**Background**

A display maker moves bare glass sheets, 1100 x 1300 x 0.7 mm and 2.5 kg each, between cassettes and process machines along a cleanroom aisle. A machine stands idle while its finished sheet is taken away and the next one is fetched. The plant needs a twin-arm glass transfer robot on a floor track, which takes one sheet out and puts the next in during a single visit. It will buy 60 a year.

**Goals**

- Each hand is rated for 8 kg.
- Both hands serve every transfer plane from 1500 to 2100 mm above the floor, with 25 mm of free movement below and above the plane.
- The middle of a sheet reaches 1.5 m from the turning axis.
- The robot travels at least 1.5 m along the aisle and turns through at least 270°, for machines on both sides and a cassette at the end.
- Speeds: travel 1 m/s, lift 0.4 m/s, turning 145°/s with the hands drawn in. A hand peaks at 1.5 m/s or more.

**Constraints**

- The robot's footprint on the floor, with anything used to move it, is at most 3.5 x 1.2 m. Its mass is at most 900 kg.
- It is brought into the room without a crane, and then stands level and firm.
- No bearing, slide or drive may run above a sheet.
- If power fails, nothing may sink and no sheet may come loose.
- The controller stands in its own cabinet at one end of the track, and is fed with 220 V three-phase. House vacuum is -60 kPa and stays on in a power failure.
- The maker is a small builder of special machines. Its own milling table takes nothing near 3 m long.

---

**Two sheets over one column**

The glass sets the hands. Two tines stand 556 mm apart, close to the quarter points of the 1100 mm width, so the glass overhangs 272 mm on each side. At 0.7 mm thick its free edge droops about 12 mm. The travel drive's peak, 2490 N / 406 kg = 6.1 m/s², pushes a full load sideways with 49 N, and a full-speed run into an end stop with about 8 kg x 10 m/s² = 80 N. Four pads of 24 mm on each tine would hold with 8 x 346 mm² x 0.06 MPa = 166 N. With friction of 0.3, and 8 kg pressing down as well, that resists only 73 N. Each tine therefore has eight pads: 16 x 346 mm² x 0.06 MPa = 332 N, which with the 8 kg resists 123 N. The valve is open without power, so the vacuum stays on.

For the stroke I weigh telescopic slides against hinged arms. Slides keep long open rails close to the glass. Hinged arms have only round joints, which a lip can seal, so I take arms. Both shoulders sit side by side, 113 mm from the column's axis. The lower hand stands on a short post. The upper hand reaches round the lower sheet on a bracket, so the sheets pass over each other 57 mm apart.

Each arm has two links of 555 mm. A fixed pulley of 66 teeth turns an elbow pulley of 33, and then 22 teeth turn 44 at the wrist. The hand therefore runs straight and keeps its heading with one motor. Motors at elbow and wrist would add moving mass and cables at the far end. At 65° the wrist is 2 x 555 x sin 65° = 1006 mm out, and the sheet's middle lies 735 mm further, at 1741 mm. The brief's 1.5 m comes at 44°, well short of a straight arm.

The links are A356 sand castings, open tubs 85 and 54 mm deep with 7 mm walls, milled on both sides. Belts are laid in the open tub and tightened by an eccentric idler, and a plain lid goes on last. The casting has 1.2° of draft, and 5 mm of extra metal under the floor to feed its screw pillars. Crossbars and the bracket's foot are milled from 6061 plate. The tines are bought in carbon fibre.

At each shoulder a 400 W servo drives a 100:1 strain wave unit by a 5:3 belt: 1.27 N m x 167 x 0.65 = 138 N m, which I rate at 135. Accelerating the upper hand and its load at 3 m/s² takes 29 kg x 3 x 1.11 m = 97 N m, and I allow 20 for the links. At the 200 N m peak the elbow belt pulls 200 / 0.084 m = 2.4 kN, which calls for carbon cords in polyurethane.

The fixed pulley must hold without play, yet be set at any angle when the hand is squared. A key allows neither, so the pulley sits on a 1 in 10 cone. A nut pressing with 40 kN holds 0.12 x 40 000 x 0.0142 / 0.17 = 400 N m. The hollow shaft is turned from quenched and tempered 42CrMo4, because the cone squeezes its thin wall hard.

**Rising from under the arms**

The upper hand must sink to 1475 mm, and the lower one, 57 mm beneath it, must rise to 2125 mm. That takes 707 mm of lift. With one stage, a slider 249 mm high starting at 118 mm would need a mast up to 1074 mm. With the drive on top, bearings and pulleys add 87 mm, which makes 1161 mm, and the upper arms sweep at 1141 mm. A drive at the bottom would leave 67 mm for top plate, buffer, overrun and cover, which is too tight for me. I use two stages of 385 mm.

A cast mast carries the middle stage, and that carries the slider, each on two size 25 rails. One 2 kW servo turns both 32 x 10 ball screws by belts. One screw is right-handed and the other left-handed, so both stages rise together. The screws carry (248 + 173) kg x 9.81 = 4130 N between them, against 6900 N rated.

Motor brakes alone would not hold the load if a belt broke. The second screw therefore has two brakes of its own, 16 N m together, against 4130 N x 10 mm / 2π = 6.6 N m. A ring encoder on that screw shows up a broken belt.

Both arms out, loaded, tip the column by about 0.85 kN m, and its offset from the rails adds 0.5. The middle stage's blocks stand only 121 mm apart, so each takes about 1.35 / 0.121 / 2 = 5.6 kN of its 26.5. Sideways, the travel's peak loads them by an estimated 10 kN and an end stop by about 16, more than screws hold by friction. The near rail and its blocks therefore lie without play in milled lanes.

**Turning and travelling**

The whole column turns on a hollow cycloidal reducer, so its cables rise through the middle. A 750 W servo at 120:1 gives 2.39 x 120 x 0.8 = 230 N m. With the hands in I estimate 30 kg m², and 145°/s in half a second then takes 152 N m. The motor's peak of 690 N m exceeds the reducer's rating of 490, so the controller's ramps must stay below that. Near the ends a cam and switches slow the swing to 30°/s before a steel dog can meet its buffered stop.

The track is welded from 88.9 mm square tube on five sleepers with ten levelling feet. Its rail beds are milled after welding, by a subcontractor, since the frame is too long for our table. Two size 30 rails carry the carriage. A 1 kW servo, a 10:1 gearbox and a 36-tooth pinion give 3.18 x 10 x 0.94 / 0.036 m = 830 N. Moving 406 kg at 2 m/s² takes 812 and a little friction, which the peak covers. At 1 m/s the carriage holds 203 J, and each end has a 330 J shock absorber. A drive pushing on adds 2490 N x 0.05 m = 125 J, which leaves no margin, so the limit switches 5 mm ahead must cut it.

Four castors of 500 kg, 119 mm high and with solid polyamide wheels, stand on sliding brackets. A jack screw drives each bracket down 24 mm; the first 14 reach the floor, and the rest lift the frame 10 mm. With the carriage parked midway, each wheel carries about 203 kg on an even floor. Over a bump two diagonal wheels can take nearly everything, about 405 kg each, which is too much for castors of 400 kg.

Once the feet have levelled the track, ten M16 rods are bonded into the floor through the sleepers, with the large cover off and the carriage run aside. Each rod grips its sleeper between a nut above and a thin one below, so it doesn't pull the track out of level.

**Cables, covers and access**

The thick trunks end at a distributor on the carriage. Only thin leads and a vacuum tube continue through two small hanging energy chains. The column's lines twist between two clips, and one cable and one tube pass through each hollow arm joint. The large covers are laser-cut sheet, mostly bent. Hood and shroud are split, so they come off sideways with the robot whole, once the cables through the shroud's rear half are unplugged. A hatch opens the lift's belts.

We build upwards: track, carriage and mast, middle stage, slider, screws and deck, column, head, then each arm from the shoulder out. Hands, cover halves and castor brackets come last.

**Check against the brief**

- Transfer planes: met. The upper hand goes down to 1471 mm and the lower one up to 2183 mm. At the bottom only 4 mm are in hand, so the feet must not raise the track by more.
- Reach 1741 mm of 1500, travel 1700 mm of 1500, turning 330° of 270°: met.
- Speeds: met on paper. The motors turn at 2653, 2400 and 2900 rpm for travel, lift and swing, within 3000. A hand peaks at 1.74 m/s in mid-stroke.
- Footprint 3.12 x 1.09 m, within 3.5 x 1.2: met. Mass about 810 kg of 900: met by estimate, to be weighed.
- Moving in without a crane: met. Over a bump two castors carry about 405 kg each, and even at the brief's limit 900 / 2 = 450 kg, within their 500. Under the raised brackets, 133 mm above the floor, they hang 14 mm clear.
- Standing level: met by the feet. Standing firm: open until the plant, which is still to be asked, lets its floor be drilled for the anchors. On the feet alone the travel's peak needs friction of 2490 / 7950 = 0.31, and an end stop 4060 / 7950 = 0.51, which a smooth floor may not give. Even if only two of the ten rods took the end stop's 4060 N, 25 mm above the floor, each would bend with 2030 N x 25 mm / 244 mm³ = 208 MPa, against the 640 at which class 8.8 yields. Their hold in the plant's floor is to be tested.
- Nothing wearing above a sheet: met. The highest bearing ends at 1330 mm, and the lower sheet lies at 1413 mm. With the lift up, a cassette's sheets may lie lower than the joints, but they begin 85 mm beyond the wrist's axis, and its seal ends at 67. Particle counts are to be tested.
- Power failure: brakes and vacuum hold; to be tested.
- Controller: its lines plug in at the track's far end. The cabinet isn't in the model yet, and the drives must be chosen for its 220 V.
- Sixty a year: not shown; the hours for each robot must be worked out.
- 8 kg a hand: drives and pads carry it, and the pads hold it at an end stop too, but stiffness is the weak spot. At full lift and reach I expect the upper tips to sag about 18 mm with a sheet and 27 at 8 kg, and the robot to sway near 3 Hz. Both need measuring, and settling time may limit the exchange; the lift's blocks would then have to stand further apart. The 27 mm exceed the 25 of free movement above a plane, so the tines' set screws must first tilt the tips up.

Other points stay open. The lower sheet passes the upper bracket with 9.6 mm to spare at its side, so it must lie true, and the hand needs a sensor for that edge. After hard reversals the mast's far rail may creep and shift the hand by half a millimetre or so, so it must be pinned once it is set. The grip of the joint seals is also unproven, and has to be tried on a turning joint.

design.py (build123d, millimetres) builds the pieces and their assembly, and ends with product, the parts list, where each made piece names the folder of its shop programs. Part 1 of 7:

FILE: design.py
import functools
import math

from build123d import *


CUT = Mode.SUBTRACT
UP, DOWN, RIGHT, LEFT, BACK, FRONT = (0, 0, 1), (0, 0, -1), (1, 0, 0), (-1, 0, 0), (0, 1, 0), (0, -1, 0)
SIDES = (-1, 1)
LEAD_IN = 0.5
EDGE_BREAK = 0.3  # of the cut edges that a hand meets
PITCH = {3: 0.5, 4: 0.7, 5: 0.8, 6: 1, 8: 1.25, 10: 1.5, 12: 1.75, 16: 2}
FINE = 1  # pitch of the threads of sensors and sockets
CLEAR = {3: 3.4, 4: 4.5, 5: 5.5, 6: 6.6, 8: 9, 10: 11, 12: 13.5}
SINK = {5: 9.5, 6: 11, 8: 15, 10: 17.5}
HEAD = {3: (5.5, 2.5), 4: (7, 3), 5: (8.5, 4), 6: (10, 5), 8: (13, 6), 10: (16, 8)}  # ISO 4762: head, key
BUTTON = {3: (5.7, 1.65, 2), 4: (7.6, 2.2, 2.5), 5: (9.5, 2.75, 3), 6: (10.5, 3.3, 4), 8: (14, 4.4, 5)}  # ISO 7380: head, height, key
CLINCH = {4: (5.4, 7.9), 5: (6.4, 8.7)}  # self-clinching nuts: hole, body
HEXAGON = {5: (8, 3.5, 4.7), 6: (10, 4, 5.2), 8: (13, 5.3, 6.8), 12: (18, 7.5, 10.8), 16: (24, 10, 14.8)}  # ISO 4017 and 4032: across flats, head, nut
FLANGE_NUT = {5: (11.8, 5), 8: (17.9, 8)}  # DIN 6923: flange, height
TOOTHED = {4: (4.3, 8, 0.5), 6: (6.4, 11, 0.7)}  # DIN 6798 A washers, pressed flat; they bite through the coat for the earth
SKIN, SHEET, PLATE_10, PLATE_13, PLATE_16, PLATE_19, PLATE_25, PLATE_35, PLATE_38 = 1.52, 3.04, 9.53, 12.7, 15.88, 19.05, 25.4, 34.925, 38.1
GRINDING = 0.3  # taken off the carriage's floor, under the mast
WELD_STOCK = 3  # milled off the seats of the track's blocks after welding
DRAFT, CAST_STOCK = 1.2, 3
FEED_STOCK = 5  # under a link's floor, which has to feed the pillars as they freeze; it is faced off
DOWEL_LONG, DOWEL_HOLE, DOWEL_FIT = 16, 11, 0.02  # ISO 2338 pins, pressed half into one of the two pieces


def circle(pcd, count, start=0, at=(0, 0)):
    """Points on a bolt circle."""
    return [polar(pcd / 2, start + k * 360 / count, at) for k in range(count)]


def polar(r, angle, at=(0, 0)):
    return at[0] + r * math.cos(math.radians(angle)), at[1] + r * math.sin(math.radians(angle))


def heading(a, b):
    return math.degrees(math.atan2(b[1] - a[1], b[0] - a[0]))


def row(count, pitch, middle=0):
    return [middle + (k - (count - 1) / 2) * pitch for k in range(count)]


def grid(xs, ys):
    return [(x, y) for x in xs for y in ys]


def both(size, middle=0):
    return middle - size / 2, middle + size / 2


def level(points, z):
    return [(x, y, z) for x, y in points]


def belt_centres(teeth, pitch, big, small):
    """Distance between two pulleys for an endless belt of so many teeth."""
    b = pitch * (teeth - (big + small) / 2)
    return (b + math.sqrt(b * b - 2 * (pitch * (big - small) / math.pi) ** 2)) / 4


# ---- Track
NEAR_END, FAR_END = -1072, 1738
BEAM, BEAM_WALL, BEAM_CORNER, BEAM_CAP = 88.9, 9.525, 12.7, 4.76
BOND_SCREWS = grid((25,), (-29, -1))  # in a beam's cap, for the plant's earth bond
RAIL_X = 370
SLEEPER_Z, SLEEPER_WIDTH, SLEEPER_X = 17, 120, (-596, 487)
SLEEPER_Y = row(5, 618, 224)
FOOT_X = 450
ANCHOR, ANCHOR_Y = 20, -40  # holes for M16 floor anchors, which pass their 18 mm drill
ANCHOR_HIGH, ANCHOR_WASHER, ANCHOR_LOW_NUT = 65, (17, 30, 3), 8  # the rod's height above the floor; the washers; the height of the thin nut under the sleeper
BEAM_Z = SLEEPER_Z + PLATE_16
BEAM_TOP = BEAM_Z + BEAM
BEAM_LENGTH = FAR_END - NEAR_END - 2 * BEAM_CAP
TRACK_MIDDLE, TRAVEL_WORKED = 360, 1700
TRAVEL_TRIP, TRAVEL_TOUCH = 5, 10  # so far past the working stroke a switch trips, and a shock absorber meets its block
TRAVEL = both(TRAVEL_WORKED + 2 * TRAVEL_TOUCH, TRACK_MIDDLE)
BED_LENGTH, BED_WIDTH, RACK_BED_WIDTH, RACK_BED_X = 2280, 57.15, 88.9, -386
BED_THICK, LAND_HIGH = 12.5, 3.5  # the land is the shoulder of the left rail and of the racks
BED_TOP = BEAM_TOP + BED_THICK
# Profile rails: rail width, height, waist, hole pitch, screw, counterbore and its depth; block height, gap, width, length, steel length, hole pitch, thread depth
SIZE_30 = dict(w=28, h=26, waist=20.5, pitch=80, m=8, head=14, sink=12, top=45, gap=6, wide=60, long=97.4, steel=70, holes=40, deep=10)
SIZE_25 = dict(w=23, h=22, waist=16.6, pitch=60, m=6, head=11, sink=9, top=40, gap=5.5, wide=48, long=84, steel=58, holes=35, deep=8)
TRACK_RAIL, MAST_RAIL, STAGE_RAIL = BED_LENGTH, 640, 680  # lengths
RACK_MODULE, RACK_TEETH, RACK_SECTION, RACK_LINE, PINION_TEETH = 2, 147, 24, -427, 36
RACK_LENGTH = RACK_TEETH * math.pi * RACK_MODULE
RACK_HOLES, RACK_HOLE_IN, RACK_GAP = row(7, 125), 12, 0.4
RACK_DOWEL, RACK_DOWEL_Y = (6, 24), 62.5  # one to a rack, reamed through rack and bed once a gauge has set the teeth across the joint
PINION_X = RACK_LINE - RACK_MODULE * PINION_TEETH / 2
SHOCK, SHOCK_BODY, SHOCK_LONG, SHOCK_NUT = 33, 108, 189, (39.6, 6.5)  # M33 x 1.5, 50 stroke
SHOCK_X, SHOCK_Z, SHOCK_TIP, SHOCK_HOLDER_Y, SHOCK_HOLDER_WIDE = -458, 150, 255, 125, 50
STOP_WIDE, STOP_THICK, STOP_NOTCH, STOP_Z = 57.15, PLATE_25, 19.5, (50, 174)
COVER_RADIUS = 8
LARGE_COVER_X, LARGE_COVER_Y, LARGE_COVER_Z, LARGE_COVER_SKIRT = (-600, -310), (NEAR_END, 1528), (25, 390), 235
SMALL_COVER_X, SMALL_COVER_Y, SMALL_COVER_Z, SMALL_COVER_SKIRT = (288, RAIL_X + BEAM / 2 + SKIN), (-785, 1640), (48, 207), 75
COVER_SCREW_Z, COVER_SLOT = 66, 2.5  # the small cover has slots so much longer than wide, under the screws' heads
COVER_REST, COVER_REST_Y = (60, 25), row(2, 1680, 190)
LARGE_COVER_SCREWS, SMALL_COVER_SCREWS = row(5, 560, 190), row(5, 570, 428)
TRAY_X, TRAY_Y, TRAY_HIGH, TRAY_SCREW_X = (LARGE_COVER_X[0] + SKIN, -478), (-1050, 1430), 45, -495  # its screws stand beside the chain's path
LANES = {"power": (-578.5, 16), "signal": (-563, 13), "vacuum": (-546, 8), "control": (-537.5, 7), "earth": (-531, 4), "travel power": (-523, 10), "travel encoder": (-513.5, 7)}  # x and diameter
CLAMP_X, CLAMP_LONG, CLAMP_HIGH, CLAMP_SCREWS, FIXED_CLAMP_Y = both(80, -548.25), 25.4, 24, grid((-553.3,), (-6.5, 6.5)), 480
CHAIN_WALL, CHAIN_HIGH, CHAIN_END, CHAIN_RADIUS = 3, 32, 50, 120  # energy chain
CLAMP_PLAY = 0.2  # on each side of a printed clamp, in its chain's end bracket
CHAIN_X = (CLAMP_X[0] - CHAIN_WALL, CLAMP_X[1] + CHAIN_WALL)
PANEL_X, PANEL_FOOT, PANEL_HIGH, PANEL_Y = (-594, -474), 75, 200, 1520
PANEL_SCREWS, EARTH_STUD, EARTH_LUG = grid((-575, TRAY_SCREW_X), SLEEPER_Y[-1:]), (-555.5, SLEEPER_Y[-1]), 20
INLET_Z, INLET_CUTOUT, INLET_SCREWS, VACUUM_INLET_Z = (85, 145), (82, 35), grid(both(103), both(32)), 198  # heavy-duty connector, size 16 B

# ---- Castor brackets
CASTOR_X, BRACKET_WIDE = 215, 170
STAND_Z, BRACKET_Z = (85, 306), (125, 310)
STAND_GUSSET_X, STAND_GUSSET = 45, (76, 170)
SHELF_Z, SHELF_WIDE, SHELF_LONG, GUSSET_X, GUSSET_HIGH, GUSSET_THICK = 133, 116, 104, 48, 158, 6.35
BRACKET_BOLTS, BRACKET_SLOT = grid((-69, 69), (165, 243)), 24
JACK_Z, JACK_BLOCK, JACK_OUT, JACK_LENGTH = 190, (44, 52), 32, 120
CASTOR_OUT, CASTOR_HIGH, CASTOR_TRAIL, CASTOR_WHEEL, CASTOR_SCREWS = 58, 119, 22, (80, 44), grid((-35, 35), (-30, 30))
CASTOR_TURN = {-1: 105, 1: -100}
STAND_FACE = NEAR_END - PLATE_13
BRACKET_FACE = STAND_FACE - PLATE_10
LOW_STAND_Z, LOW_BRACKET_Z, LOW_BOLTS = (40, 175), (44, 186), grid((-69, 69), (62, 148))  # the pair at the far end stays below the covers
LOW_JACK_Z, LOW_JACK_LENGTH, LOW_SHELF, LOW_CASTOR_X, LOW_CASTOR_OUT = 148, 60, (110, 120), 165, 72

# ---- Carriage
FLOOR_TOP, FLOOR_HALF = 67, (318, 290)
FLOOR_THICK, SADDLE_THICK = PLATE_19 - GRINDING, PLATE_19 - WELD_STOCK
SADDLE_Z = BED_TOP + SIZE_30["top"]
SADDLE_UNDER, SADDLE_TOP = SADDLE_Z - WELD_STOCK, SADDLE_Z + SADDLE_THICK
SADDLE_HALF, SADDLE_IN, SADDLE_OUT, DRIVE_SADDLE_OUT, TRAVEL_BLOCK_Y, LANE_ROOM = 225, 296, 410, 503.5, 175, 3
CHEEK_X = 297
GEARBOX, GEARBOX_HIGH, GEARBOX_PILOT, GEARBOX_PCD, GEARBOX_AXIS, GEARBOX_NECK = 80, 125, 60, 90, 85, 70
GEARBOX_PAD = 1  # milled into the saddle's top
GEARBOX_Z = SADDLE_TOP - GEARBOX_PAD
TRAVEL_SENSORS, SWITCH_LONG, SWITCH_GAP = grid((-410,), both(2 * round(RACK_LENGTH - TRAVEL_WORKED / 2 - TRAVEL_TRIP))), 42, 1.2
GUARD, GUARD_WALL, GUARD_DEEP, GUARD_EAR, GUARD_SCREWS = 84, 2, 45, 4, grid((0,), (-50, 50))
CHAIN_FOOT_X, CHAIN_Y, CHAIN_Z, CHAIN_WIDE = (-496, -436), 95, 290, 70
CHAIN_SCREWS = grid((-460,), row(2, 40, CHAIN_Y))
DUCT_X, DUCT_Y, DUCT_ROOF, DUCT_LIP, DUCT_SCREWS = (-400, -298), (105, 145, 232), 222, 22, grid((-375, -325), (120,))
FANS, FAN, FAN_HIGH, FAN_PITCH = [(70, 195), (165, 110)], 92, 45, 82.5
FLOOR_EARTH = (-10, 150)
BASE_BOARD, BASE_BOARD_AT, BASE_BOARD_HOLES = (130, 80), (40, 80), grid((-60, 60), (-35, 35))
BASE_PLUGS = {"control": (-36, 26), "near limit": (-11, 26), "far limit": (3, 26), "low limit": (17, 26), "high limit": (31, 26), "rear fan": (45, 26), "front fan": (45, -26)}
POST, POST_LONG, HANGER_LONG, POST_SCREWS, RISER_AT, TIE_Z = (19.05, 38.1), 600, 115, grid((0,), (-10, 10)), (224.5, -120), row(3, 190, 440)
# The energy chains that hang from a post in a loop, to the middle stage and to the slider: y of their screws, x of the post's and of the hanger's face, z of the bend's centre, room inside, and each line's lane and diameter
STAGE_CHAIN = dict(y=-238.5, post=110, hanger=-62, bend=400, inside=(-19.5, 21.5), lanes={"lift power": (-13.5, 10), "earth": (-5.5, 4), "lift encoder": (7, 7), "screw brake": (13.5, 4), "screw encoder": (18.5, 4)})
SLIDER_CHAIN = dict(y=-178.5, post=171, hanger=-31, bend=188, inside=(-30.5, 33.5),
                    lanes={"column power": (-24, 11), "column signal": (-12.5, 10), "near switch": (-5, 3), "column vacuum": (7.5, 8), "swing power": (16.5, 8), "swing encoder": (25, 7), "far switch": (31, 3)})
LIFT_CHAINS, LIFT_CHAIN_HIGH, LIFT_CLAMP_HIGH, LIFT_CLAMP_SCREWS = (STAGE_CHAIN, SLIDER_CHAIN), 22, 16, [(0, y) for _, y in CLAMP_SCREWS]
P_CLIP_BAND, P_CLIP_LEGS, P_CLIP_WIDE, P_CLIP_EAR = 2.3, 1.8, 15, 8  # DIN 3016, rubber-lined, for M6
BUNDLE, BUNDLE_Y, BUNDLE_POST = 22, -114, 80  # the column's three lines, clipped under the slider's table and in the head
# AC servos with brake and absolute encoder: flange, its thickness, bolt circle, screw, pilot, length, shaft, its length, key
SERVO_400 = dict(flange=60, thick=7, pcd=70, m=5, pilot=50, long=135, shaft=14, out=30, key=5)
SERVO_750 = dict(flange=80, thick=8, pcd=90, m=6, pilot=70, long=150, shaft=19, out=35, key=6)
SERVO_1000 = dict(flange=80, thick=8, pcd=90, m=6, pilot=70, long=170, shaft=19, out=35, key=6)
SERVO_2000 = dict(flange=100, thick=10, pcd=115, m=8, pilot=95, long=205, shaft=19, out=55, key=6)
# Distributors: size, screws, and for each line its plug's place, way, diameter and length
JUNCTION, JUNCTION_AT, JUNCTION_SCREWS = (62, 130, 62), (-65, -75), grid((0,), (-50, 50))
JUNCTION_PLUGS = {"power": ((13, 65, -45), BACK, 30, 40), "signal": ((-16, 65, -45), BACK, 27, 40), "vacuum": ((0, 65, -15), BACK, 14, 20)} | {name: ((31, y, z), RIGHT, d, long) for name, y, z, d, long in (
    ("lift power", -48, -45, 26, 35), ("column power", -18, -45, 26, 35), ("column signal", 10, -45, 22, 35), ("lift encoder", 34, -45, 16, 25), ("swing encoder", 54, -45, 16, 25), ("earth", -58, -15, 8, 10),
    ("screw encoder", -45, -15, 12, 15), ("screw brake", -30, -15, 12, 15), ("near switch", -16, -15, 10, 15), ("far switch", -3, -15, 10, 15), ("column vacuum", 13, -15, 14, 20), ("swing power", 36, -15, 20, 30))}

# ---- Lift
SHROUD, SHROUD_TOP, HOOD, HOOD_LOW, SKIN_RADIUS = 560, 850, 590, 412, 3
SHROUD_SCREWS = [polar(296, 45 + 90 * k + s * 12) for k in range(4) for s in SIDES]
DOOR, DOOR_WAY, DOORS, DOOR_SCREWS = (206, 296), (170, 260), [(-45, 160), (0, 610)], grid(both(190), row(3, 130))  # angle and height on the shroud's far half
SEAM, STRAP, STRAP_Z, STRAP_SCREWS = 0.5, (40, 420), 630, grid((-10,), row(3, 190))  # the halves of shroud and hood are screwed to each other's straps
HOOD_TURNS, HOOD_RING, HOOD_RING_SCREWS = (45, 225), 538, [(x, s * y) for s in SIDES for x, y in ((234, 163), (281, 80))]
HATCH_WAY, HATCH_LAP = [(-164, -215), (-145, -238), (-86, -238), (-86, -150), (-106, -110), (-106, 110), (-70, 158), (95, 158), (95, 268), (-110, 268), (-164, 215)], 14  # in the hood's top
HATCH_SCREWS = grid((-171,), (-190, 0, 190)) + [(-79, -200), (-99, 0), (10, 151), (102, 213)]
HOOD_EARTH = (60, -225)
DECK_WAYS, DECK_WAY, DECK_BUNDLE, DECK_CLIPS = [(10, -234), (126, 221)], 30, 18, [((150, -205), 135), ((245, 0), 180), ((205, 150), 225)]  # the lift motor's leads cross the deck in three clips
COLUMN_X, COLUMN, COLUMN_WALL = 48, 241.3, 15.875
AXIS = (COLUMN_X, 0)
STROKE, LIFT_TRIP, LIFT_ENDS = 385, 1, (-10, 397)  # of each stage: worked; so far past that a switch trips; where the buffers touch, which give 6 more
LIFT_RAIL_Y = 85
MAST_X, MAST_TOP, MAST_BACK, MAST_DEEP, MAST_WALL, SEAT, MAST_PAD = -264, 710, 122, 79, 20, 24, 40
MAST_LENGTH, MAST_RAIL_Z = MAST_TOP - FLOOR_TOP, 388.5
LANE_DEEP, LANE_LONG, LANE_CORNER = 3, 220, 11  # the middle stage's blocks lie in lanes in its back
MAST_SEAT = SEAT + LANE_DEEP
MAST_END_HOLES = [(12 - 2 * (y < 100), s * y) for s in SIDES for y in (35, 108)] + [(z, s * (MAST_BACK - 14 + z)) for s in SIDES for z in (40, 66)]
END_DOWELS = grid((12,), (-70, 70))
STAGE_X = MAST_X + SEAT + SIZE_25["top"]
STAGE_Z, STAGE_HALF, STAGE_DEEP, STAGE_LEG, STAGE_BLOCK_Z, STAGE_RAIL_Z = (92, 779), 137, 95, 22, (135, 256), 432
STAGE_END_HOLES = [(12, s * y) for s in SIDES for y in (40, 118)] + [(75, s * 126) for s in SIDES]
SLIDER_X = STAGE_X + SEAT + SIZE_25["top"]
SLIDER_Z, SLIDER_HALF, SLIDER_BLOCK_Z, SLIDER_THICK, SLIDER_GRIP = (118, 367), 111, (160, 325), 18, 11.5
SLIDER_FACE = SLIDER_X + SLIDER_THICK
TABLE_TOP, TABLE_RADIUS = 345, 138
TABLE_Z = TABLE_TOP - PLATE_25
RIB_Y, RIB_LONG, RIB_HIGH, RIB_BACK_Z, RIB_TOP_X, TABLE_BACK_Y = 100, 145, 135, (226, 242, 258), (25, 65, 105), (-42, -14, 14, 42)
BALL_SCREW_X, BALL_SCREW_Y, BALL_SCREW, BALL_LEAD, THREAD_LENGTH, JOURNAL, JOURNAL_LENGTH = -124, 190, 32, 10, 545, 25, 93
BALL_NUT, BALL_NUT_LONG, NUT_FLANGE, NUT_FLOAT = 50, 90, (80, 62, 12), 0.4  # each nut centres itself on its screw before it is tightened
NUT_HOLES = [polar(32.5, a) for a in (0, 45, 135, 180, 225, 315)]
CROWN_TOP = MAST_TOP + PLATE_19
NUT_POST, NUT_POST_AT, NUT_POST_SCREWS = (31.75, 50.8), (-72, 196), grid((0,), (-14, 14))
NIPPLE, NIPPLE_HOLE, OIL_CAP = (9, 12.5, 8), 7.5, 16  # DIN 71412 C: across flats, body, height of its head; the oil reservoir on each lift block
DOG, DOG_SCREWS, DOG_DOWELS, DOG_BUFFERS, DOG_SUNK = (PLATE_38, 101.6, PLATE_35), (-12, 12), (-40, 40), (-27, 27), 11  # high, wide, thick
LIFT_BUFFER, CATCH_BUFFER = (25, 15), (30, 30)
STAGE_DOG_Z, CATCH_Z = MAST_TOP - LIFT_BUFFER[1] - LIFT_ENDS[1] - DOG[0] / 2, STAGE_Z[0] + DOG[0] / 2
SLIDER_DOG_Z = CATCH_Z + DOG[0] + CATCH_BUFFER[1] - LIFT_ENDS[0]
FLOOR_BUFFERS, CROWN_BUFFERS, SLIDER_BUFFERS = grid((-187,), (-124, 124)), grid((-218,), DOG_BUFFERS), grid((SLIDER_X + SLIDER_THICK / 2,), (-48, 48))
FLAT_SWITCH, FLAT_SWITCH_EYE, FLAT_SWITCH_SCREWS, SWITCH_PAD, SWITCH_PAD_CORNER = (28, 16, 8), 5, grid((-16,), (-4, 4)), MAST_WALL - 1.5, 11  # long, wide, thick; the eye lies so far from its upper end
LIFT_SWITCHES = [(STAGE_DOG_Z - DOG[0] / 2 - LIFT_TRIP, -28), (STAGE_DOG_Z + DOG[0] / 2 + STROKE + LIFT_TRIP, 28)]  # z and y of the eyes
MAST_WAYS, MAST_WAY = [(LIFT_SWITCHES[1][0] - 50, LIFT_SWITCHES[1][1]), (FLOOR_TOP + 45, LIFT_SWITCHES[1][1])], 11
BRAKE, BRAKE_LONG, BRAKE_PCD, BRAKE_HUB, BRAKE_KEY, TAIL, TAIL_LENGTH = 103, 49.8, 90, (30, 7, 27), (6, 6, 18), 19, 120  # the hub: diameter, and both ends below the flange
BRAKE_Z, BRAKE_SEAT, BRAKE_PAD, BRAKE_SCREW_Y, BRAKE_SCREW_PITCH = 190, STAGE_DEEP - 3, 20, -126, 13
POLE_RING, READ_HEAD, READ_HEAD_SCREWS = (TAIL - 0.02, 31, 12), (14, 28, 14), grid((25,), (-9, 9))
DECK_Z, DECK, DECK_HOLE = STAGE_Z[1], 540, 318
DECK_TOP = DECK_Z + PLATE_19
THRUST_BEARING, HOUSING, HOUSING_FLANGE, HOUSING_PCD, HOUSING_CAP = (25, 52, 15), 66, (96, 8), 82, 6  # 7205 B
NIP = 0.3  # the outer rings stand so far out of their housing
SHOULDER_Z = DECK_TOP + HOUSING_FLANGE[1] - 2 * THRUST_BEARING[2]  # where the screws' shoulders lie
SCREW_PULLEY_Z, PULLEY_WIDE, PULLEY_FLANGE, SCREW_KEY = 816, 20, 1.5, (8, 7, 18)
LIFT_TEETH, COUPLING_TEETH = (48, 24, 100), (36, 36, 189)  # HTD 5M: both pulleys, and the belt
COUPLING_Z, COUPLING_IDLER = SCREW_PULLEY_Z + 1.5 * PULLEY_WIDE, 25  # the idler stands so far from the line of the screws
SMALL_IDLER, ARM_IDLER, IDLER_HIGH = dict(roller=52, hub=30, eccentric=4), dict(roller=76, hub=40, eccentric=8), 24
LIFT_MOTOR_ANGLE, LIFT_MOTOR_SHIFT = 9, (-10, 3)  # back to take its belt, and out to tighten it
LIFT_MOTOR_AT = polar(belt_centres(LIFT_TEETH[2], 5, *LIFT_TEETH[:2]), LIFT_MOTOR_ANGLE, (BALL_SCREW_X, BALL_SCREW_Y))
HOOD_POSTS, HOOD_POST = [(-195, -100), (-45, -235), (170, -150), (165, 160), (-195, 100)], 80
HOOD_TOP = DECK_TOP + HOOD_POST
BOSS, BOSS_HIGH = 30, (38, 20)

# ---- Swing: hollow cycloidal reducer and shoulder strain wave unit, size 32
CYCLOID = dict(flange=222, thick=16, pcd=202, m=8, body=182, depth=40, face=40, out=170, out_pcd=140, shaft=64, bore=54, end=78, end_pcd=66, end_m=5, below=52)
WAVE = dict(flange=147, thick=11, pcd=132, m=5, body=115, depth=32.5, face=25, out=97, out_pcd=72, shaft=44, bore=36, end=54, end_pcd=45, end_m=4, below=39.5)
SWING_RATIO, SWING_TEETH, SWING_RANGE = 80, (60, 40, 110), 165
SWING_MOTOR_AT = (COLUMN_X + belt_centres(SWING_TEETH[2], 5, *SWING_TEETH[:2]), 0)
SWING_PLATE, SWING_POST, SWING_POSTS, SWING_SHIFT = (96, 140), 52, grid((-25, 35), (-58, 58)), 6
SWING_PLATE_Z = TABLE_Z - SWING_POST - PLATE_13
TURNTABLE, TURNTABLE_THICK, TURNTABLE_PCD, FOOT_RING_THICK, DOG_RADIUS = 278, 20, 264, 15, 126
TURNTABLE_Z = TABLE_TOP + CYCLOID["face"]
FOOT_RING_Z, FOOT_RING_HIGH, FOOT_RING_BORE, FOOT_RING_SUNK = TURNTABLE_Z + TURNTABLE_THICK, 105, 200, 38
COLUMN_Z, COLUMN_SCREWS, REGISTER = FOOT_RING_Z + FOOT_RING_HIGH, circle(225, 12), (212, 5)
# A cam under the turntable covers one switch from SWING_SLOW on, and both from SWING_TRIP
SWING_SLOW, SWING_TRIP, SWING_CAM, SWING_CAM_SCREWS, SWING_SWITCH_LONG = 129.5, 165.5, (108, 156), [polar(120, 180 + s * 20) for s in SIDES], 60
SWING_SWITCHES = [polar(149, s * (SWING_TRIP - SWING_SLOW) / 2, AXIS) for s in SIDES]
SWING_BUFFER, SWING_TOUCH = (25, 12), 166.5
SWING_STOP, SWING_TONGUE, SWING_STOP_BAR, SWING_STOP_SCREWS = (113.2, 164), 20, (142, 76), grid((153,), (-28, 28))  # x from the swing axis
SWING_DOG, SWING_DOG_FLANGE, SWING_DOG_SCREWS, SWING_DOG_SUNK = (PLATE_25, 60, PLATE_35), 11, grid((DOG_RADIUS - 2,), (-20, 20)), 10.5
SLEEVE, SLEEVE_LONG, SLEEVE_FLANGE, SLEEVE_PCD = (44, 50), 136, (75, 5), 64

# ---- Head
SHOULDER_Y = 113
BOWL_Z, BOWL_WALL, BOWL_OPENING, BOWL_PCD, TOP_RING_THICK, TOP_RING_SUNK = 1015, 11, 180, 198, 20, 7
BOWL_ROWS = [(0, 120.6, 45), (57, 122, 55), (86, 123, 99), (94, 123.3, 100)]  # height, radius about the column, radius about each shoulder
HEAD_PLATE_Z = BOWL_Z + BOWL_ROWS[-1][0]
HEAD_TOP = HEAD_PLATE_Z + PLATE_16
RIM_RADIUS = 89
RIM_SCREWS = [(s * 116.5, 0) for s in SIDES] + [polar(RIM_RADIUS, s * a, (0, s * SHOULDER_Y)) for s in SIDES for a in (15, 65, 115, 165)]
RIM_DOWELS, BOWL_DOWELS = circle(2 * (SHOULDER_Y + RIM_RADIUS), 2, 90), circle(BOWL_PCD, 2)
BOWL_PIN_ZONE, RIM_PIN_ZONE = 0.04, 0.05  # the positions of these pins' holes, which are reamed through the bushes of a jig; each diamond pin takes up 0.05
MOTOR_DECK_POST, MOTOR_DECK, MOTOR_DECK_POSTS = 48, (102, 35), [(s * x, s * y) for s in SIDES for x, y in ((76, -52), (58, 62))]
MOTOR_DECK_Z = HEAD_PLATE_Z - MOTOR_DECK_POST - PLATE_13
MOTOR_DECK_DOWELS, MOTOR_DECK_DOWEL = [(s * 80, s * 45) for s in SIDES], (10, 70)
ARM_DOG, STOP_SLEEVE, STOP_BUSH = 88, (10.5, 16, 5), (15.5, 26, 15)  # the bush is stretched over both
ARM_STOPS = [polar(ARM_DOG, -s * 90 + a, (0, s * SHOULDER_Y)) for s in SIDES for a in (-81, 81)]
REACH_RATIO, REACH_TEETH = 100, (40, 24, 82)
ARM_MOTOR_X = math.sqrt(belt_centres(REACH_TEETH[2], 5, *REACH_TEETH[:2]) ** 2 - SHOULDER_Y**2)
HEAD_BOX, HEAD_BOX_SCREWS = (36, 72, 150), grid((0,), (-26, 26))
CLIP_STRIP, CLIP_STRIP_Z, CLIP_STRIP_SCREWS, HEAD_CLIP_Z = (56, 6.35), (-275, -138), grid((-15, 15), (-144,)), -260  # on the distributor's side
HEAD_PLUGS = {"column power": ((0, -21, -150), DOWN, 26, 35), "column signal": ((0, 6, -150), DOWN, 22, 35), "column vacuum": ((0, 27, -150), DOWN, 14, 20)} | {
    (name, s): ((x, s * 36, z), (0, s, 0), d, 15) for s in SIDES for name, x, z, d in (("arm", -8, -19, 12), ("tube", 8, -19, 12), ("motor", 0, -88, 16), ("encoder", 0, -121, 14))}

# ---- Arms
LINK, REACH, POSE = 555, 65, 38
SHOULDER_RADIUS, JOINT_RADIUS, LINK_WALL, LINK_FLOOR, RIM, LID_SKIN = 109, 75, 7, 7, 8, 4
UPPER_ARM_Z, UPPER_TUB, FOREARM_TUB, JOINT_GAP = 1141, 85, 54, 6
FOREARM_Z = UPPER_ARM_Z + UPPER_TUB + PLATE_19 + JOINT_GAP
HAND_Z = FOREARM_Z + FOREARM_TUB + PLATE_19 + JOINT_GAP
JOINT_BEARING, BEARING_TRACK, BEARING_PCD, JOINT_SEAL = (55, 120, 15), 85, (65, 105), 133  # crossed roller bearing
SHAFT, SHAFT_BORE, SHAFT_JOURNAL, SHAFT_FLANGE, SHAFT_SCREWS, SHAFT_LONG = 34, 18, 30, (66, 8), circle(54, 8, 22.5), 167
STEADY, STEADY_TOP, STEADY_FLOAT = (30, 55, 9), 122, 1  # 16006 bearing; its top above the shaft's flange; the room under its outer ring
TAPER, TAPER_FOOT, TAPER_LONG, SHAFT_THREAD, LOCK_PITCH, LOCK_NUT_HIGH = 0.1, 29.9, 29, 13.7, 1.5, 10  # 1 in 10
TAPER_PRESS = 0.07  # interference of a pulley that is drawn 0.7 up its cone
TENSIONER, TENSIONER_WASHER, TENSIONER_SCREWS = 45, (2, 0.5), circle(35, 6, 30)  # the fixed pulleys' nut; its washer
ELBOW_TEETH, WRIST_TEETH, TEETH_LOW, TEETH_WIDE, ARM_BELT = (66, 33, 192), (44, 22, 175), 9, 23, 21  # 8 mm pitch: both pulleys, and the belt
IDLER_AT, PULLEY_GRIP = ((175, 32.5), (140, 18.6)), (57, 26.5)  # in the upper arm and in the forearm; each idler from its belt's large pulley, at the middle of 11 mm of take-up
PLATE_X, LID_SCREW_X, PLATE_SCREW_X, PLATE_DOWEL_X, LID_GRIP = LINK - 85, row(5, 96, 248), LINK - 72, LINK - 25, 13.5  # the lid ends where the next joint's bearing plate begins
NUT_WAY, NUT_COVER, NUT_COVER_SCREWS = 48, 70, circle(60, 3, 60)  # over each fixed pulley's nut
CLIP, CLIP_SCREWS, CLIP_EAR, CLIP_ROOM = (12, 36, 8), grid((0,), (-13, 13)), 3, (14, 6.4)
CLIP_X, CLIP_Y = row(3, 115, 315), (-25, 20)  # on the floors of upper arm and forearm, under the belts
CAP, CAP_DEEP, CAP_WALL, CAP_SCREWS = 146, 59, 3, circle(2 * (JOINT_RADIUS - RIM), 3)
ELBOW_WAY, CABLE_GUIDE, GUIDE_FLANGE = 56, (15.2, 17.6), (22, 2)  # from the elbow's axis to the nylon bush that leads the cables through the floor; its bore and outside
SHOULDER_FLOOR = (176, 26)  # the floor's thick middle
ELBOW_MOUND, ELBOW_FLOOR = (76, 20), (16, 105, 150)  # the upper arm's boss; the forearm's floor is so thick, up to this x
WRIST_ROOM = (123, 90, 15)  # milled round the wrist pulley: wide, back from the axis, down to

# ---- Hands: x from the wrist's axis, y from the middle of the fork
BAR_X, BAR_HALF, BAR_FLOOR, BAR_WALL = (-130, 15), 320, 8, 8
BAR_FRONT, BAR_NECK = (45, BAR_X[1]), 45  # of the upper and the lower crossbar: the upper one carries both tines to one end
SPINE_X, CABLE_GROOVE = -38, (14, 7.5)  # in front of this the bar is solid, and carries the tines' moment in torsion
WEB_HIGH, LOWER_BAR_Z = 76.2, 1387
UPPER_BAR_Z = HAND_Z + PLATE_38 + WEB_HIGH
WEB_Y, WEB_HALF, WEB_SCREWS, WEB_WAYS = -585, 75, (-62, -36, 36, 62), (-10, 10)
WEB_PLATE, WEB_PLATE_AT, WEB_PLATE_SCREWS, FOOT_PORT = (72, 24), (36, 62), grid((-13, 13), (0,)), (-200, 20, 13)
SIDE_PLATE_Y = -465
FOOT_RADIUS, POST_RADIUS, POST_PCD, HAND_GRIP = 68, 60, 96, 12
TINE_Y, TINE_X, TINE_WIDE, TINE_TIP, TINE_TOP, TINE_ROOT_X = 278, (-96, 1310), 50, 32, 24, (-62, 335)
TINE_SCREWS, TINE_PORT, PAD_X = grid((-50, 0), (-16, 16)), -80, row(8, 150, 735)  # pads
TINE_LEVELLERS = grid((-59,), (-TINE_Y, TINE_Y))
TINE_DEEP, TINE_STEP = 14, 9
TINE_SKIN, TINE_RIB, TINE_BORE, TINE_SOLID = 2.5, 8, 4, 60  # it is solid up to this x
METER_Y, METER, SOCKET_Y, SOCKET_Z = 275, (26, 40), 190, 21
SENSOR_Y, SENSOR_X, SENSOR_EYE, SENSOR_SECTION, SENSOR_HOLES = (-215, 0, 215), (68, 113), 105, (14, 12), grid((76, 92), (0,))  # the sheet's rear edge lies at 85
SENSOR_BRACKET, SENSOR_WAY, SENSOR_WAY_Z, SENSOR_BRACKET_SCREWS = (34, 30), 9, 17, (-11, 11)  # wide, high
HAND_BOARD, HAND_BOARD_AT, HAND_BOARD_HOLES = (56, 110), (-88, -60), grid((-23, 23), (-50, 50))
HAND_PLUGS = {"arm": (21.5, -24), "sensor 1": (16, 2), "sensor 2": (16, 14), "sensor 3": (16, 26), "switch 1": (-18, -34), "socket 1": (-18, -22), "valve": (-18, 10), "socket 2": (-18, 22), "switch 2": (-18, 34)}
VALVE, VALVE_AT = (22, 60, 24), (-100, 110)


# ======== Features and outlines that the pieces share
def block(x, y, z, mode=Mode.ADD):
    with Locations((sum(x) / 2, sum(y) / 2, sum(z) / 2)):
        Box(abs(x[1] - x[0]), abs(y[1] - y[0]), abs(z[1] - z[0]), mode=mode)


def toward(points, way):
    """Places at the points, whose -z runs along way."""
    return [Plane(p, z_dir=-Vector(way)).location for p in points]


def rod(d, points, way, length, mode=Mode.ADD):
    with Locations(*toward(points, way)):
        Cylinder(d / 2, length, align=(Align.CENTER, Align.CENTER, Align.MAX), mode=mode)


def disc(d, z, points=((0, 0),), mode=Mode.ADD):
    rod(d, level(points, z[1]), DOWN, z[1] - z[0], mode)


def drill(d, points, way, depth):
    rod(d, points, way, depth, CUT)


def counterbore(m, points, way, depth, sunk):
    drill(CLEAR[m], points, way, depth)
    drill(SINK[m], points, way, sunk)


def seat(d, points, way, depth):
    """A bore that centres something, with its lead-in."""
    drill(d, points, way, depth)
    with Locations(*toward(points, way)):
        Cone(d / 2, d / 2 + LEAD_IN, LEAD_IN, align=(Align.CENTER, Align.CENTER, Align.MAX), mode=CUT)


def dowel_holes(d, points, way, through=0, deep=DOWEL_HOLE):
    """Reamed: tight and blind, or with play and so deep in the piece that is set on the pins."""
    drill(d + DOWEL_FIT if through else d - DOWEL_FIT, points, way, through or deep)


def slab(sketch, z, mode=Mode.ADD, taper=0):
    return extrude(Plane.XY.offset(z[0]) * sketch, abs(z[1] - z[0]), dir=(0, 0, z[1] - z[0]), taper=taper, mode=mode)


def outline(points, radius=0, plane=Plane.XY):
    """A polygon with rounded corners; a third number at a point is its own radius."""
    with BuildSketch() as sketch:
        with BuildLine():
            Polyline([p[:2] for p in points], close=True)
        make_face()
        for p in points:
            if r := (p[2] if len(p) > 2 else radius):
                fillet(sketch.vertices().sort_by_distance((*p[:2], 0))[0], r)
    return plane * sketch.sketch


def rectangle(x, y, radius=0):
    return outline([(x[0], y[0]), (x[1], y[0]), (x[1], y[1]), (x[0], y[1])], radius)


def slot(points, long, wide, angle=0):
    with BuildSketch() as sketch:
        with Locations(*points):
            SlotCenterToCenter(long, wide, rotation=angle)
    return sketch.sketch


def octagon(across):
    return circle(across / math.cos(math.pi / 8), 8, 22.5)


def tangent(a, b):
    """The line that leaves wheel a (x, y, r) and meets wheel b, counter-clockwise; a negative r lies outside the loop."""
    angle = math.degrees(math.atan2(b[1] - a[1], b[0] - a[0]) - math.acos((a[2] - b[2]) / math.dist(a[:2], b[:2])))
    return polar(a[2], angle, a), polar(b[2], angle, b)


def wrapped(wheels, grown=0):
    """The face inside a band round the wheels."""
    wheels = [(x, y, r + grown) for x, y, r in wheels]
    runs = [tangent(a, b) for a, b in zip(wheels, wheels[1:] + wheels[:1])]
    with BuildSketch() as sketch:
        with BuildLine():
            for (start, end), (following, _) in zip(runs, runs[1:] + runs[:1]):
                Line(start, end)
                TangentArc(end, following, tangent=Vector(end) - Vector(start))
        make_face()
    return sketch.sketch


def turned(profile):
    """Revolves (diameter, z) points about z."""
    revolve(outline([(d / 2, z) for d, z in profile], plane=Plane.XZ), Axis.Z)


def ring_profile(bore, outside, high, edge=LEAD_IN):
    a, b = bore + 2 * edge, outside - 2 * edge
    return [(a, 0), (b, 0), (outside, edge), (outside, high - edge), (b, high), (a, high), (bore, high - edge), (bore, edge)]


def break_rim(part, *heights):
    """Breaks the outer edges of a sheet's faces at these heights."""
    chamfer([e for z in heights for f in part.faces().filter_by(Plane.XY) if abs(f.center().Z - z) < 0.01 for e in f.outer_wire().edges()], EDGE_BREAK)


def folded(points, thick, radius, length):
    """Sheet along z, whose outside follows the points; the metal lies to their left."""
    ways = [(Vector(b) - Vector(a)).normalized() for a, b in zip(points, points[1:])]
    lefts = [Vector(-w.Y, w.X) for w in ways]
    inner, outer = [], []
    for k, p in enumerate(points):
        a, b = lefts[max(k - 1, 0)], lefts[min(k, len(lefts) - 1)]
        q, turn = Vector(p) + (a + b) * (thick / (1 + a.dot(b))), a.cross(b).Z
        outer.append((*p, 0 if not turn else radius + thick * (turn > 0)))
        inner.append((q.X, q.Y, 0 if not turn else radius + thick * (turn < 0)))
    slab(outline(outer + inner[::-1]), (0, length))


def pitch_radius(teeth, pitch):
    return teeth * pitch / (2 * math.pi)


def tip_diameter(teeth, pitch):
    """Over the teeth of an HTD pulley."""
    return round(2 * pitch_radius(teeth, pitch) - {5: 1.14, 8: 1.37}[pitch], 2)


def groove_shape(teeth, pitch):
    """An HTD groove along +x: the centre and radius of its root, its flanks' flare, and the radius, centre and angle of the round on the tooth's tip at +y."""
    r, deep, flare, tip = {5: (1.6, 2.2, 7, 0.5), 8: (2.6, 3.5, 8, 0.9)}[pitch]
    outside = tip_diameter(teeth, pitch) / 2
    root, ring = outside - deep + r, outside + 0.02 - tip
    angle = flare + math.degrees(math.asin((r + tip - root * math.sin(math.radians(flare))) / ring))
    return (root, 0), r, flare, tip, polar(ring, angle), angle


def grooves(teeth, pitch, z):
    """Cuts the grooves of an HTD pulley, ISO 13050."""
    root, r, flare, tip, centre, angle = groove_shape(teeth, pitch)
    foot, shoulder, land = polar(r, 90 + flare, root), polar(tip, flare - 90, centre), polar(tip, angle, centre)
    with BuildSketch() as groove:
        with BuildLine():
            RadiusArc((root[0] - r, 0), foot, r)
            Line(foot, shoulder)
            RadiusArc(shoulder, land, -tip)
            Polyline(land, (land[0] + 1, land[1]), (land[0] + 1, 0))
            mirror(about=Plane.XZ)
        make_face()
    with BuildSketch() as sketch:
        with PolarLocations(0, teeth):
            add(groove.sketch)
    slab(sketch.sketch, z, CUT)


def rail_holes(size, length):
    return row(int((length - 18) // size["pitch"]) + 1, size["pitch"])


def block_holes(size, centres):
    return [(x + a, y + b) for x, y in centres for a, b in grid(both(size["holes"]), both(size["holes"]))]


def flange_holes(servo, at=(0, 0)):
    return circle(servo["pcd"], 4, 45, at)


def shifted(points, by):
    return [(x + by[0], y + by[1]) for x, y in points]


# ======== Track
def square_tube(length):
    slab(rectangle(both(BEAM), both(BEAM), BEAM_CORNER), both(length))
    slab(rectangle(both(BEAM - 2 * BEAM_WALL), both(BEAM - 2 * BEAM_WALL), BEAM_CORNER - BEAM_WALL), both(length), CUT)


BEAM_MIDDLE = (NEAR_END + FAR_END) / 2
END_BEAM_LENGTH = 2 * RAIL_X - BEAM


def make_track_beam():
    """Lies with its z toward the near end; the small cover is screwed to the right one."""
    with BuildPart() as beam:
        square_tube(BEAM_LENGTH)
        drill(5, [(BEAM / 2, COVER_SCREW_Z - BEAM_Z - BEAM / 2, BEAM_MIDDLE - y) for y in SMALL_COVER_SCREWS], LEFT, BEAM_WALL + 1)
    return beam.part


def make_end_beam():
    with BuildPart() as beam:
        square_tube(END_BEAM_LENGTH)
        drill(6.6, [(BEAM / 2, 0, 0)], LEFT, BEAM_WALL + 1)  # vent for welding
    return beam.part


def make_beam_cap():
    with BuildPart() as cap:
        slab(rectangle(both(BEAM - 2), both(BEAM - 2), BEAM_CORNER - 1), (0, BEAM_CAP))
        disc(8, (0, BEAM_CAP), BOND_SCREWS, CUT)
    return cap.part


def make_sleeper():
    with BuildPart() as sleeper:
        slab(rectangle(SLEEPER_X, both(SLEEPER_WIDTH), 6), (0, PLATE_16))
        disc(16, (0, PLATE_16), grid((-FOOT_X, FOOT_X), (0,)), CUT)
        disc(ANCHOR, (0, PLATE_16), grid((-FOOT_X, FOOT_X), (ANCHOR_Y,)), CUT)
        disc(6, (0, PLATE_16), shifted([EARTH_STUD, *PANEL_SCREWS], (0, -SLEEPER_Y[-1])), CUT)
    return sleeper.part


STOP_Y = TRAVEL_WORKED / 2 + TRAVEL_TOUCH + SHOCK_TIP + STOP_THICK / 2
LAND_X = (RACK_LINE + RACK_SECTION - RACK_MODULE - RACK_BED_X, -RAIL_X - SIZE_30["w"] / 2 - RACK_BED_X)


def bed(wide, rail_x):
    """Seat of a size 30 profile rail, M8 at 80 pitch."""
    block(both(wide), both(BED_LENGTH), (0, BED_THICK))
    disc(8, (0, BED_THICK), grid((rail_x,), rail_holes(SIZE_30, TRACK_RAIL)), CUT)


def make_rail_bed():
    with BuildPart() as part:
        bed(BED_WIDTH, 0)
    return part.part


def make_rack_bed():
    """The master rail and the racks are pushed against its land; the other rail is set from the carriage."""
    holes, pins = (grid((RACK_LINE + RACK_HOLE_IN - RACK_BED_X,), [s * RACK_LENGTH / 2 + y for s in SIDES for y in ys]) for ys in (RACK_HOLES, [RACK_DOWEL_Y]))
    with BuildPart() as part:
        bed(RACK_BED_WIDTH, -RAIL_X - RACK_BED_X)
        block(LAND_X, both(BED_LENGTH), (BED_THICK, BED_THICK + LAND_HIGH))
        disc(6, (0, BED_THICK), holes, CUT)
        dowel_holes(RACK_DOWEL[0], level(pins, BED_THICK), DOWN, deep=BED_THICK)
    return part.part


def make_stop_block():
    """Welded to the left beam's outer side, and notched past the rack bed; y is its height."""
    with BuildPart() as stop:
        block((-STOP_WIDE, 0), STOP_Z, both(STOP_THICK))
        block((-STOP_NOTCH, 0), (BEAM_TOP - BEAM_CORNER, STOP_Z[1]), both(STOP_THICK), CUT)
    return stop.part


# Folded sections, in x and height, the panel's in y and height; all but the panel run from their far end toward the near one
LARGE_COVER_SECTION = [(LARGE_COVER_X[1], LARGE_COVER_SKIRT), (LARGE_COVER_X[1], LARGE_COVER_Z[1]), (LARGE_COVER_X[0], LARGE_COVER_Z[1]), (LARGE_COVER_X[0], LARGE_COVER_Z[0])]
SMALL_COVER_SECTION = [(SMALL_COVER_X[1], SMALL_COVER_Z[0]), (SMALL_COVER_X[1], SMALL_COVER_Z[1]), (SMALL_COVER_X[0], SMALL_COVER_Z[1]), (SMALL_COVER_X[0], SMALL_COVER_SKIRT)]
TRAY_SECTION = [(TRAY_X[0], BEAM_Z + TRAY_HIGH), (TRAY_X[0], BEAM_Z), (TRAY_X[1], BEAM_Z), (TRAY_X[1], BEAM_Z + TRAY_HIGH)]

CHAIN_SECTION = [(CHAIN_FOOT_X[1], SADDLE_TOP + SHEET), (CHAIN_FOOT_X[0], SADDLE_TOP + SHEET), (CHAIN_FOOT_X[0], CHAIN_Z), (CHAIN_X[0], CHAIN_Z)]
PANEL_SECTION = [(-PANEL_FOOT, 0), (0, 0), (0, PANEL_HIGH)]
PANEL_WIDE, PANEL_MIDDLE = PANEL_X[1] - PANEL_X[0], sum(PANEL_X) / 2


def cover_sheet(section, long):
    """Caps are welded to its ends; its two long edges stay free, and are broken."""
    with BuildPart() as sheet:
        folded(section, SKIN, COVER_RADIUS, long)
        chamfer([e for e in sheet.edges().filter_by(Axis.Z) if any(math.dist((e.center().X, e.center().Y), p) < 2 * SKIN for p in (section[0], section[-1]))], EDGE_BREAK)
    return sheet.part


def make_large_cover():
    with BuildPart() as cover:
        add(cover_sheet(LARGE_COVER_SECTION, LARGE_COVER_Y[1] - LARGE_COVER_Y[0]))
        drill(CLEAR[5], [(LARGE_COVER_X[0], COVER_SCREW_Z, LARGE_COVER_Y[1] - y) for y in LARGE_COVER_SCREWS], RIGHT, SKIN)
    return cover.part


def make_small_cover():
    """Its middle screw places it along the beam; the others stand in slots."""
    holes = [(COVER_SCREW_Z, SMALL_COVER_Y[1] - y) for y in SMALL_COVER_SCREWS]
    middle = holes.pop(len(holes) // 2)
    with BuildPart() as cover:
        add(cover_sheet(SMALL_COVER_SECTION, SMALL_COVER_Y[1] - SMALL_COVER_Y[0]))
        drill(CLEAR[5], [(SMALL_COVER_X[1], *middle)], LEFT, SKIN)
        extrude(Plane.YZ.offset(SMALL_COVER_X[1]) * slot(holes, COVER_SLOT, CLEAR[5], 90), SKIN, dir=LEFT, mode=CUT)
    return cover.part


def make_large_near_cap():
    (x0, x1), (z0, z1), r = LARGE_COVER_X, LARGE_COVER_Z, COVER_RADIUS + SKIN
    with BuildPart() as cap:
        slab(outline([(x0, z0), (x1, z0), (x1, z1, r), (x0, z1, r)]), (0, SKIN))
        break_rim(cap, 0, SKIN)
    return cap.part


def make_cover_rest():
    """One carries the large cover's near end on the left beam, and two its outer side on the tray's wall."""
    with BuildPart() as rest:
        slab(rectangle(both(COVER_REST[0]), (0, COVER_REST[1])), (0, BEAM_CAP))
    return rest.part


def make_large_far_cap():
    """Rests on the left beam, and leaves a window for the connector panel."""
    (x0, x1), (z0, z1), r, beam = LARGE_COVER_X, LARGE_COVER_Z, COVER_RADIUS + SKIN, -RAIL_X - BEAM / 2 - 3
    window = BEAM_Z + PANEL_HIGH - 4
    with BuildPart() as cap:
        slab(outline([(x0, z0), (PANEL_X[0] + 4, z0), (PANEL_X[0] + 4, window, 4), (PANEL_X[1] - 4, window, 4), (PANEL_X[1] - 4, z0), (beam, z0), (beam, BEAM_TOP), (x1, BEAM_TOP), (x1, z1, r), (x0, z1, r)]), (0, SKIN))
        break_rim(cap, 0, SKIN)
    return cap.part


def make_small_cap():
    (x0, x1), top, r, beam = SMALL_COVER_X, SMALL_COVER_Z[1], COVER_RADIUS + SKIN, RAIL_X - BEAM / 2 - 2
    with BuildPart() as cap:
        slab(outline([(x0, SMALL_COVER_SKIRT), (beam, SMALL_COVER_SKIRT), (beam, BEAM_TOP + 1), (x1, BEAM_TOP + 1), (x1, top, r), (x0, top, r)]), (0, SKIN))
    return cap.part


def make_cable_tray():
    with BuildPart() as tray:
        folded(TRAY_SECTION, SHEET, SHEET, TRAY_Y[1] - TRAY_Y[0])
        drill(CLEAR[6], [(TRAY_SCREW_X, BEAM_Z, TRAY_Y[1] - y) for y in SLEEPER_Y[:-1]], BACK, SHEET)
        drill(CLINCH[4][0], [(x, BEAM_Z, TRAY_Y[1] - FIXED_CLAMP_Y - y) for x, y in CLAMP_SCREWS], BACK, SHEET)
        drill(CLINCH[5][0], [(TRAY_X[0], COVER_SCREW_Z, TRAY_Y[1] - y) for y in LARGE_COVER_SCREWS], RIGHT, SHEET)
    return tray.part


def make_connector_panel():
    with BuildPart() as panel:
        folded(PANEL_SECTION, SHEET, SHEET, PANEL_WIDE)
        drill(CLEAR[6], [(y - PANEL_Y, 0, x - PANEL_X[0]) for x, y in [*PANEL_SCREWS, EARTH_STUD]], BACK, SHEET)
        for z in INLET_Z:
            block((-SHEET, 0), both(INLET_CUTOUT[1], z - BEAM_Z), both(INLET_CUTOUT[0], PANEL_WIDE / 2), CUT)
            drill(CLINCH[4][0], [(0, z - BEAM_Z + v, PANEL_WIDE / 2 + u) for u, v in INLET_SCREWS], LEFT, SHEET)
        drill(16.5, [(0, VACUUM_INLET_Z - BEAM_Z, PANEL_WIDE / 2)], LEFT, SHEET)
    return panel.part


def make_stand_plate():
    with BuildPart() as plate:
        slab(rectangle(both(BRACKET_WIDE), STAND_Z, 3), (0, PLATE_13))
        disc(12, (0, PLATE_13), BRACKET_BOLTS, CUT)
    return plate.part


def gusset(long, high, thick):
    slab(outline([(0, 0), (long, 0), (long, 8), (8, high), (0, high)]), both(thick))


def make_stand_gusset():
    with BuildPart() as part:
        gusset(*STAND_GUSSET, PLATE_10)
    return part.part


def make_jack_block():
    with BuildPart() as nut:
        slab(outline([(-JACK_BLOCK[0] / 2, 0), (-JACK_BLOCK[0] / 2, -JACK_BLOCK[1], 8), (JACK_BLOCK[0] / 2, -JACK_BLOCK[1], 8), (JACK_BLOCK[0] / 2, 0)]), (0, PLATE_19))
        disc(16, (0, PLATE_19), [(0, -JACK_OUT)], CUT)
    return nut.part


def make_bracket_plate():
    """Slides on the stand's four bolts; the jack block stands through its window."""
    with BuildPart() as plate:
        slab(rectangle(both(BRACKET_WIDE), BRACKET_Z, 3), (0, PLATE_10))
        slab(slot(shifted(BRACKET_BOLTS, (0, BRACKET_SLOT / 2)), BRACKET_SLOT, CLEAR[12], 90), (0, PLATE_10), CUT)
        slab(rectangle(both(JACK_BLOCK[0] + 18), (JACK_Z - 10, JACK_Z + PLATE_19 + BRACKET_SLOT + 10), 5), (0, PLATE_10), CUT)
    return plate.part


def make_bracket_shelf():
    with BuildPart() as shelf:
        slab(rectangle(both(SHELF_WIDE), (-SHELF_LONG, 0)), (0, PLATE_13))
        disc(8, (0, PLATE_13), shifted(CASTOR_SCREWS, (0, -CASTOR_OUT)), CUT)
    return shelf.part


def make_bracket_gusset():
    with BuildPart() as part:
        gusset(SHELF_LONG - 3, GUSSET_HIGH, GUSSET_THICK)
    return part.part


def make_low_stand():
    """Tapped before it is welded on the far end beam."""
    with BuildPart() as plate:
        slab(rectangle(both(BRACKET_WIDE), LOW_STAND_Z, 3), (0, PLATE_16))
        disc(12, (0, PLATE_16), LOW_BOLTS, CUT)
    return plate.part


def make_low_bracket():
    """Slides on the low stand's four bolts; the jack block stands through its notch."""
    with BuildPart() as plate:
        slab(rectangle(both(BRACKET_WIDE), LOW_BRACKET_Z, 3), (0, PLATE_10))
        slab(slot(shifted(LOW_BOLTS, (0, BRACKET_SLOT / 2)), BRACKET_SLOT, CLEAR[12], 90), (0, PLATE_10), CUT)
        slab(rectangle(both(JACK_BLOCK[0] + 18), (SHELF_Z + PLATE_13, LOW_BRACKET_Z[1] + 10), 5), (0, PLATE_10), CUT)
    return plate.part


def make_low_shelf():
    with BuildPart() as shelf:
        slab(rectangle(both(LOW_SHELF[0]), (-LOW_SHELF[1], 0)), (0, PLATE_13))
        disc(8, (0, PLATE_13), shifted(CASTOR_SCREWS, (0, -LOW_CASTOR_OUT)), CUT)
    return shelf.part


# ======== Carriage
TRAVEL_BLOCKS = grid((-RAIL_X, RAIL_X), (-TRAVEL_BLOCK_Y, TRAVEL_BLOCK_Y))
FREE_LANE, MASTER_LANE = both(SIZE_30["wide"] + 2 * LANE_ROOM, RAIL_X), (-RAIL_X - SIZE_30["wide"] / 2, -RAIL_X + SIZE_30["wide"] / 2 + LANE_ROOM)
GEARBOX_SEAT = (-DRIVE_SADDLE_OUT - 20, PINION_X + GEARBOX / 2 + 3), both(GEARBOX + 6)
MAST_FOOT = [(MAST_X + z, y) for z, y in MAST_END_HOLES]
MAST_DOWELS = shifted(END_DOWELS, (MAST_X, 0))
FAN_SCREWS = [p for at in FANS for p in shifted(grid(both(FAN_PITCH), both(FAN_PITCH)), at)]
POSTS, HANGERS = [(c["post"] + POST[0] / 2, c["y"]) for c in LIFT_CHAINS] + [RISER_AT], [(c["hanger"] - POST[0] / 2, c["y"]) for c in LIFT_CHAINS]
POST_FEET, NUT_POST_HOLES = [p for at in POSTS for p in shifted(POST_SCREWS, at)], shifted(NUT_POST_SCREWS, NUT_POST_AT)
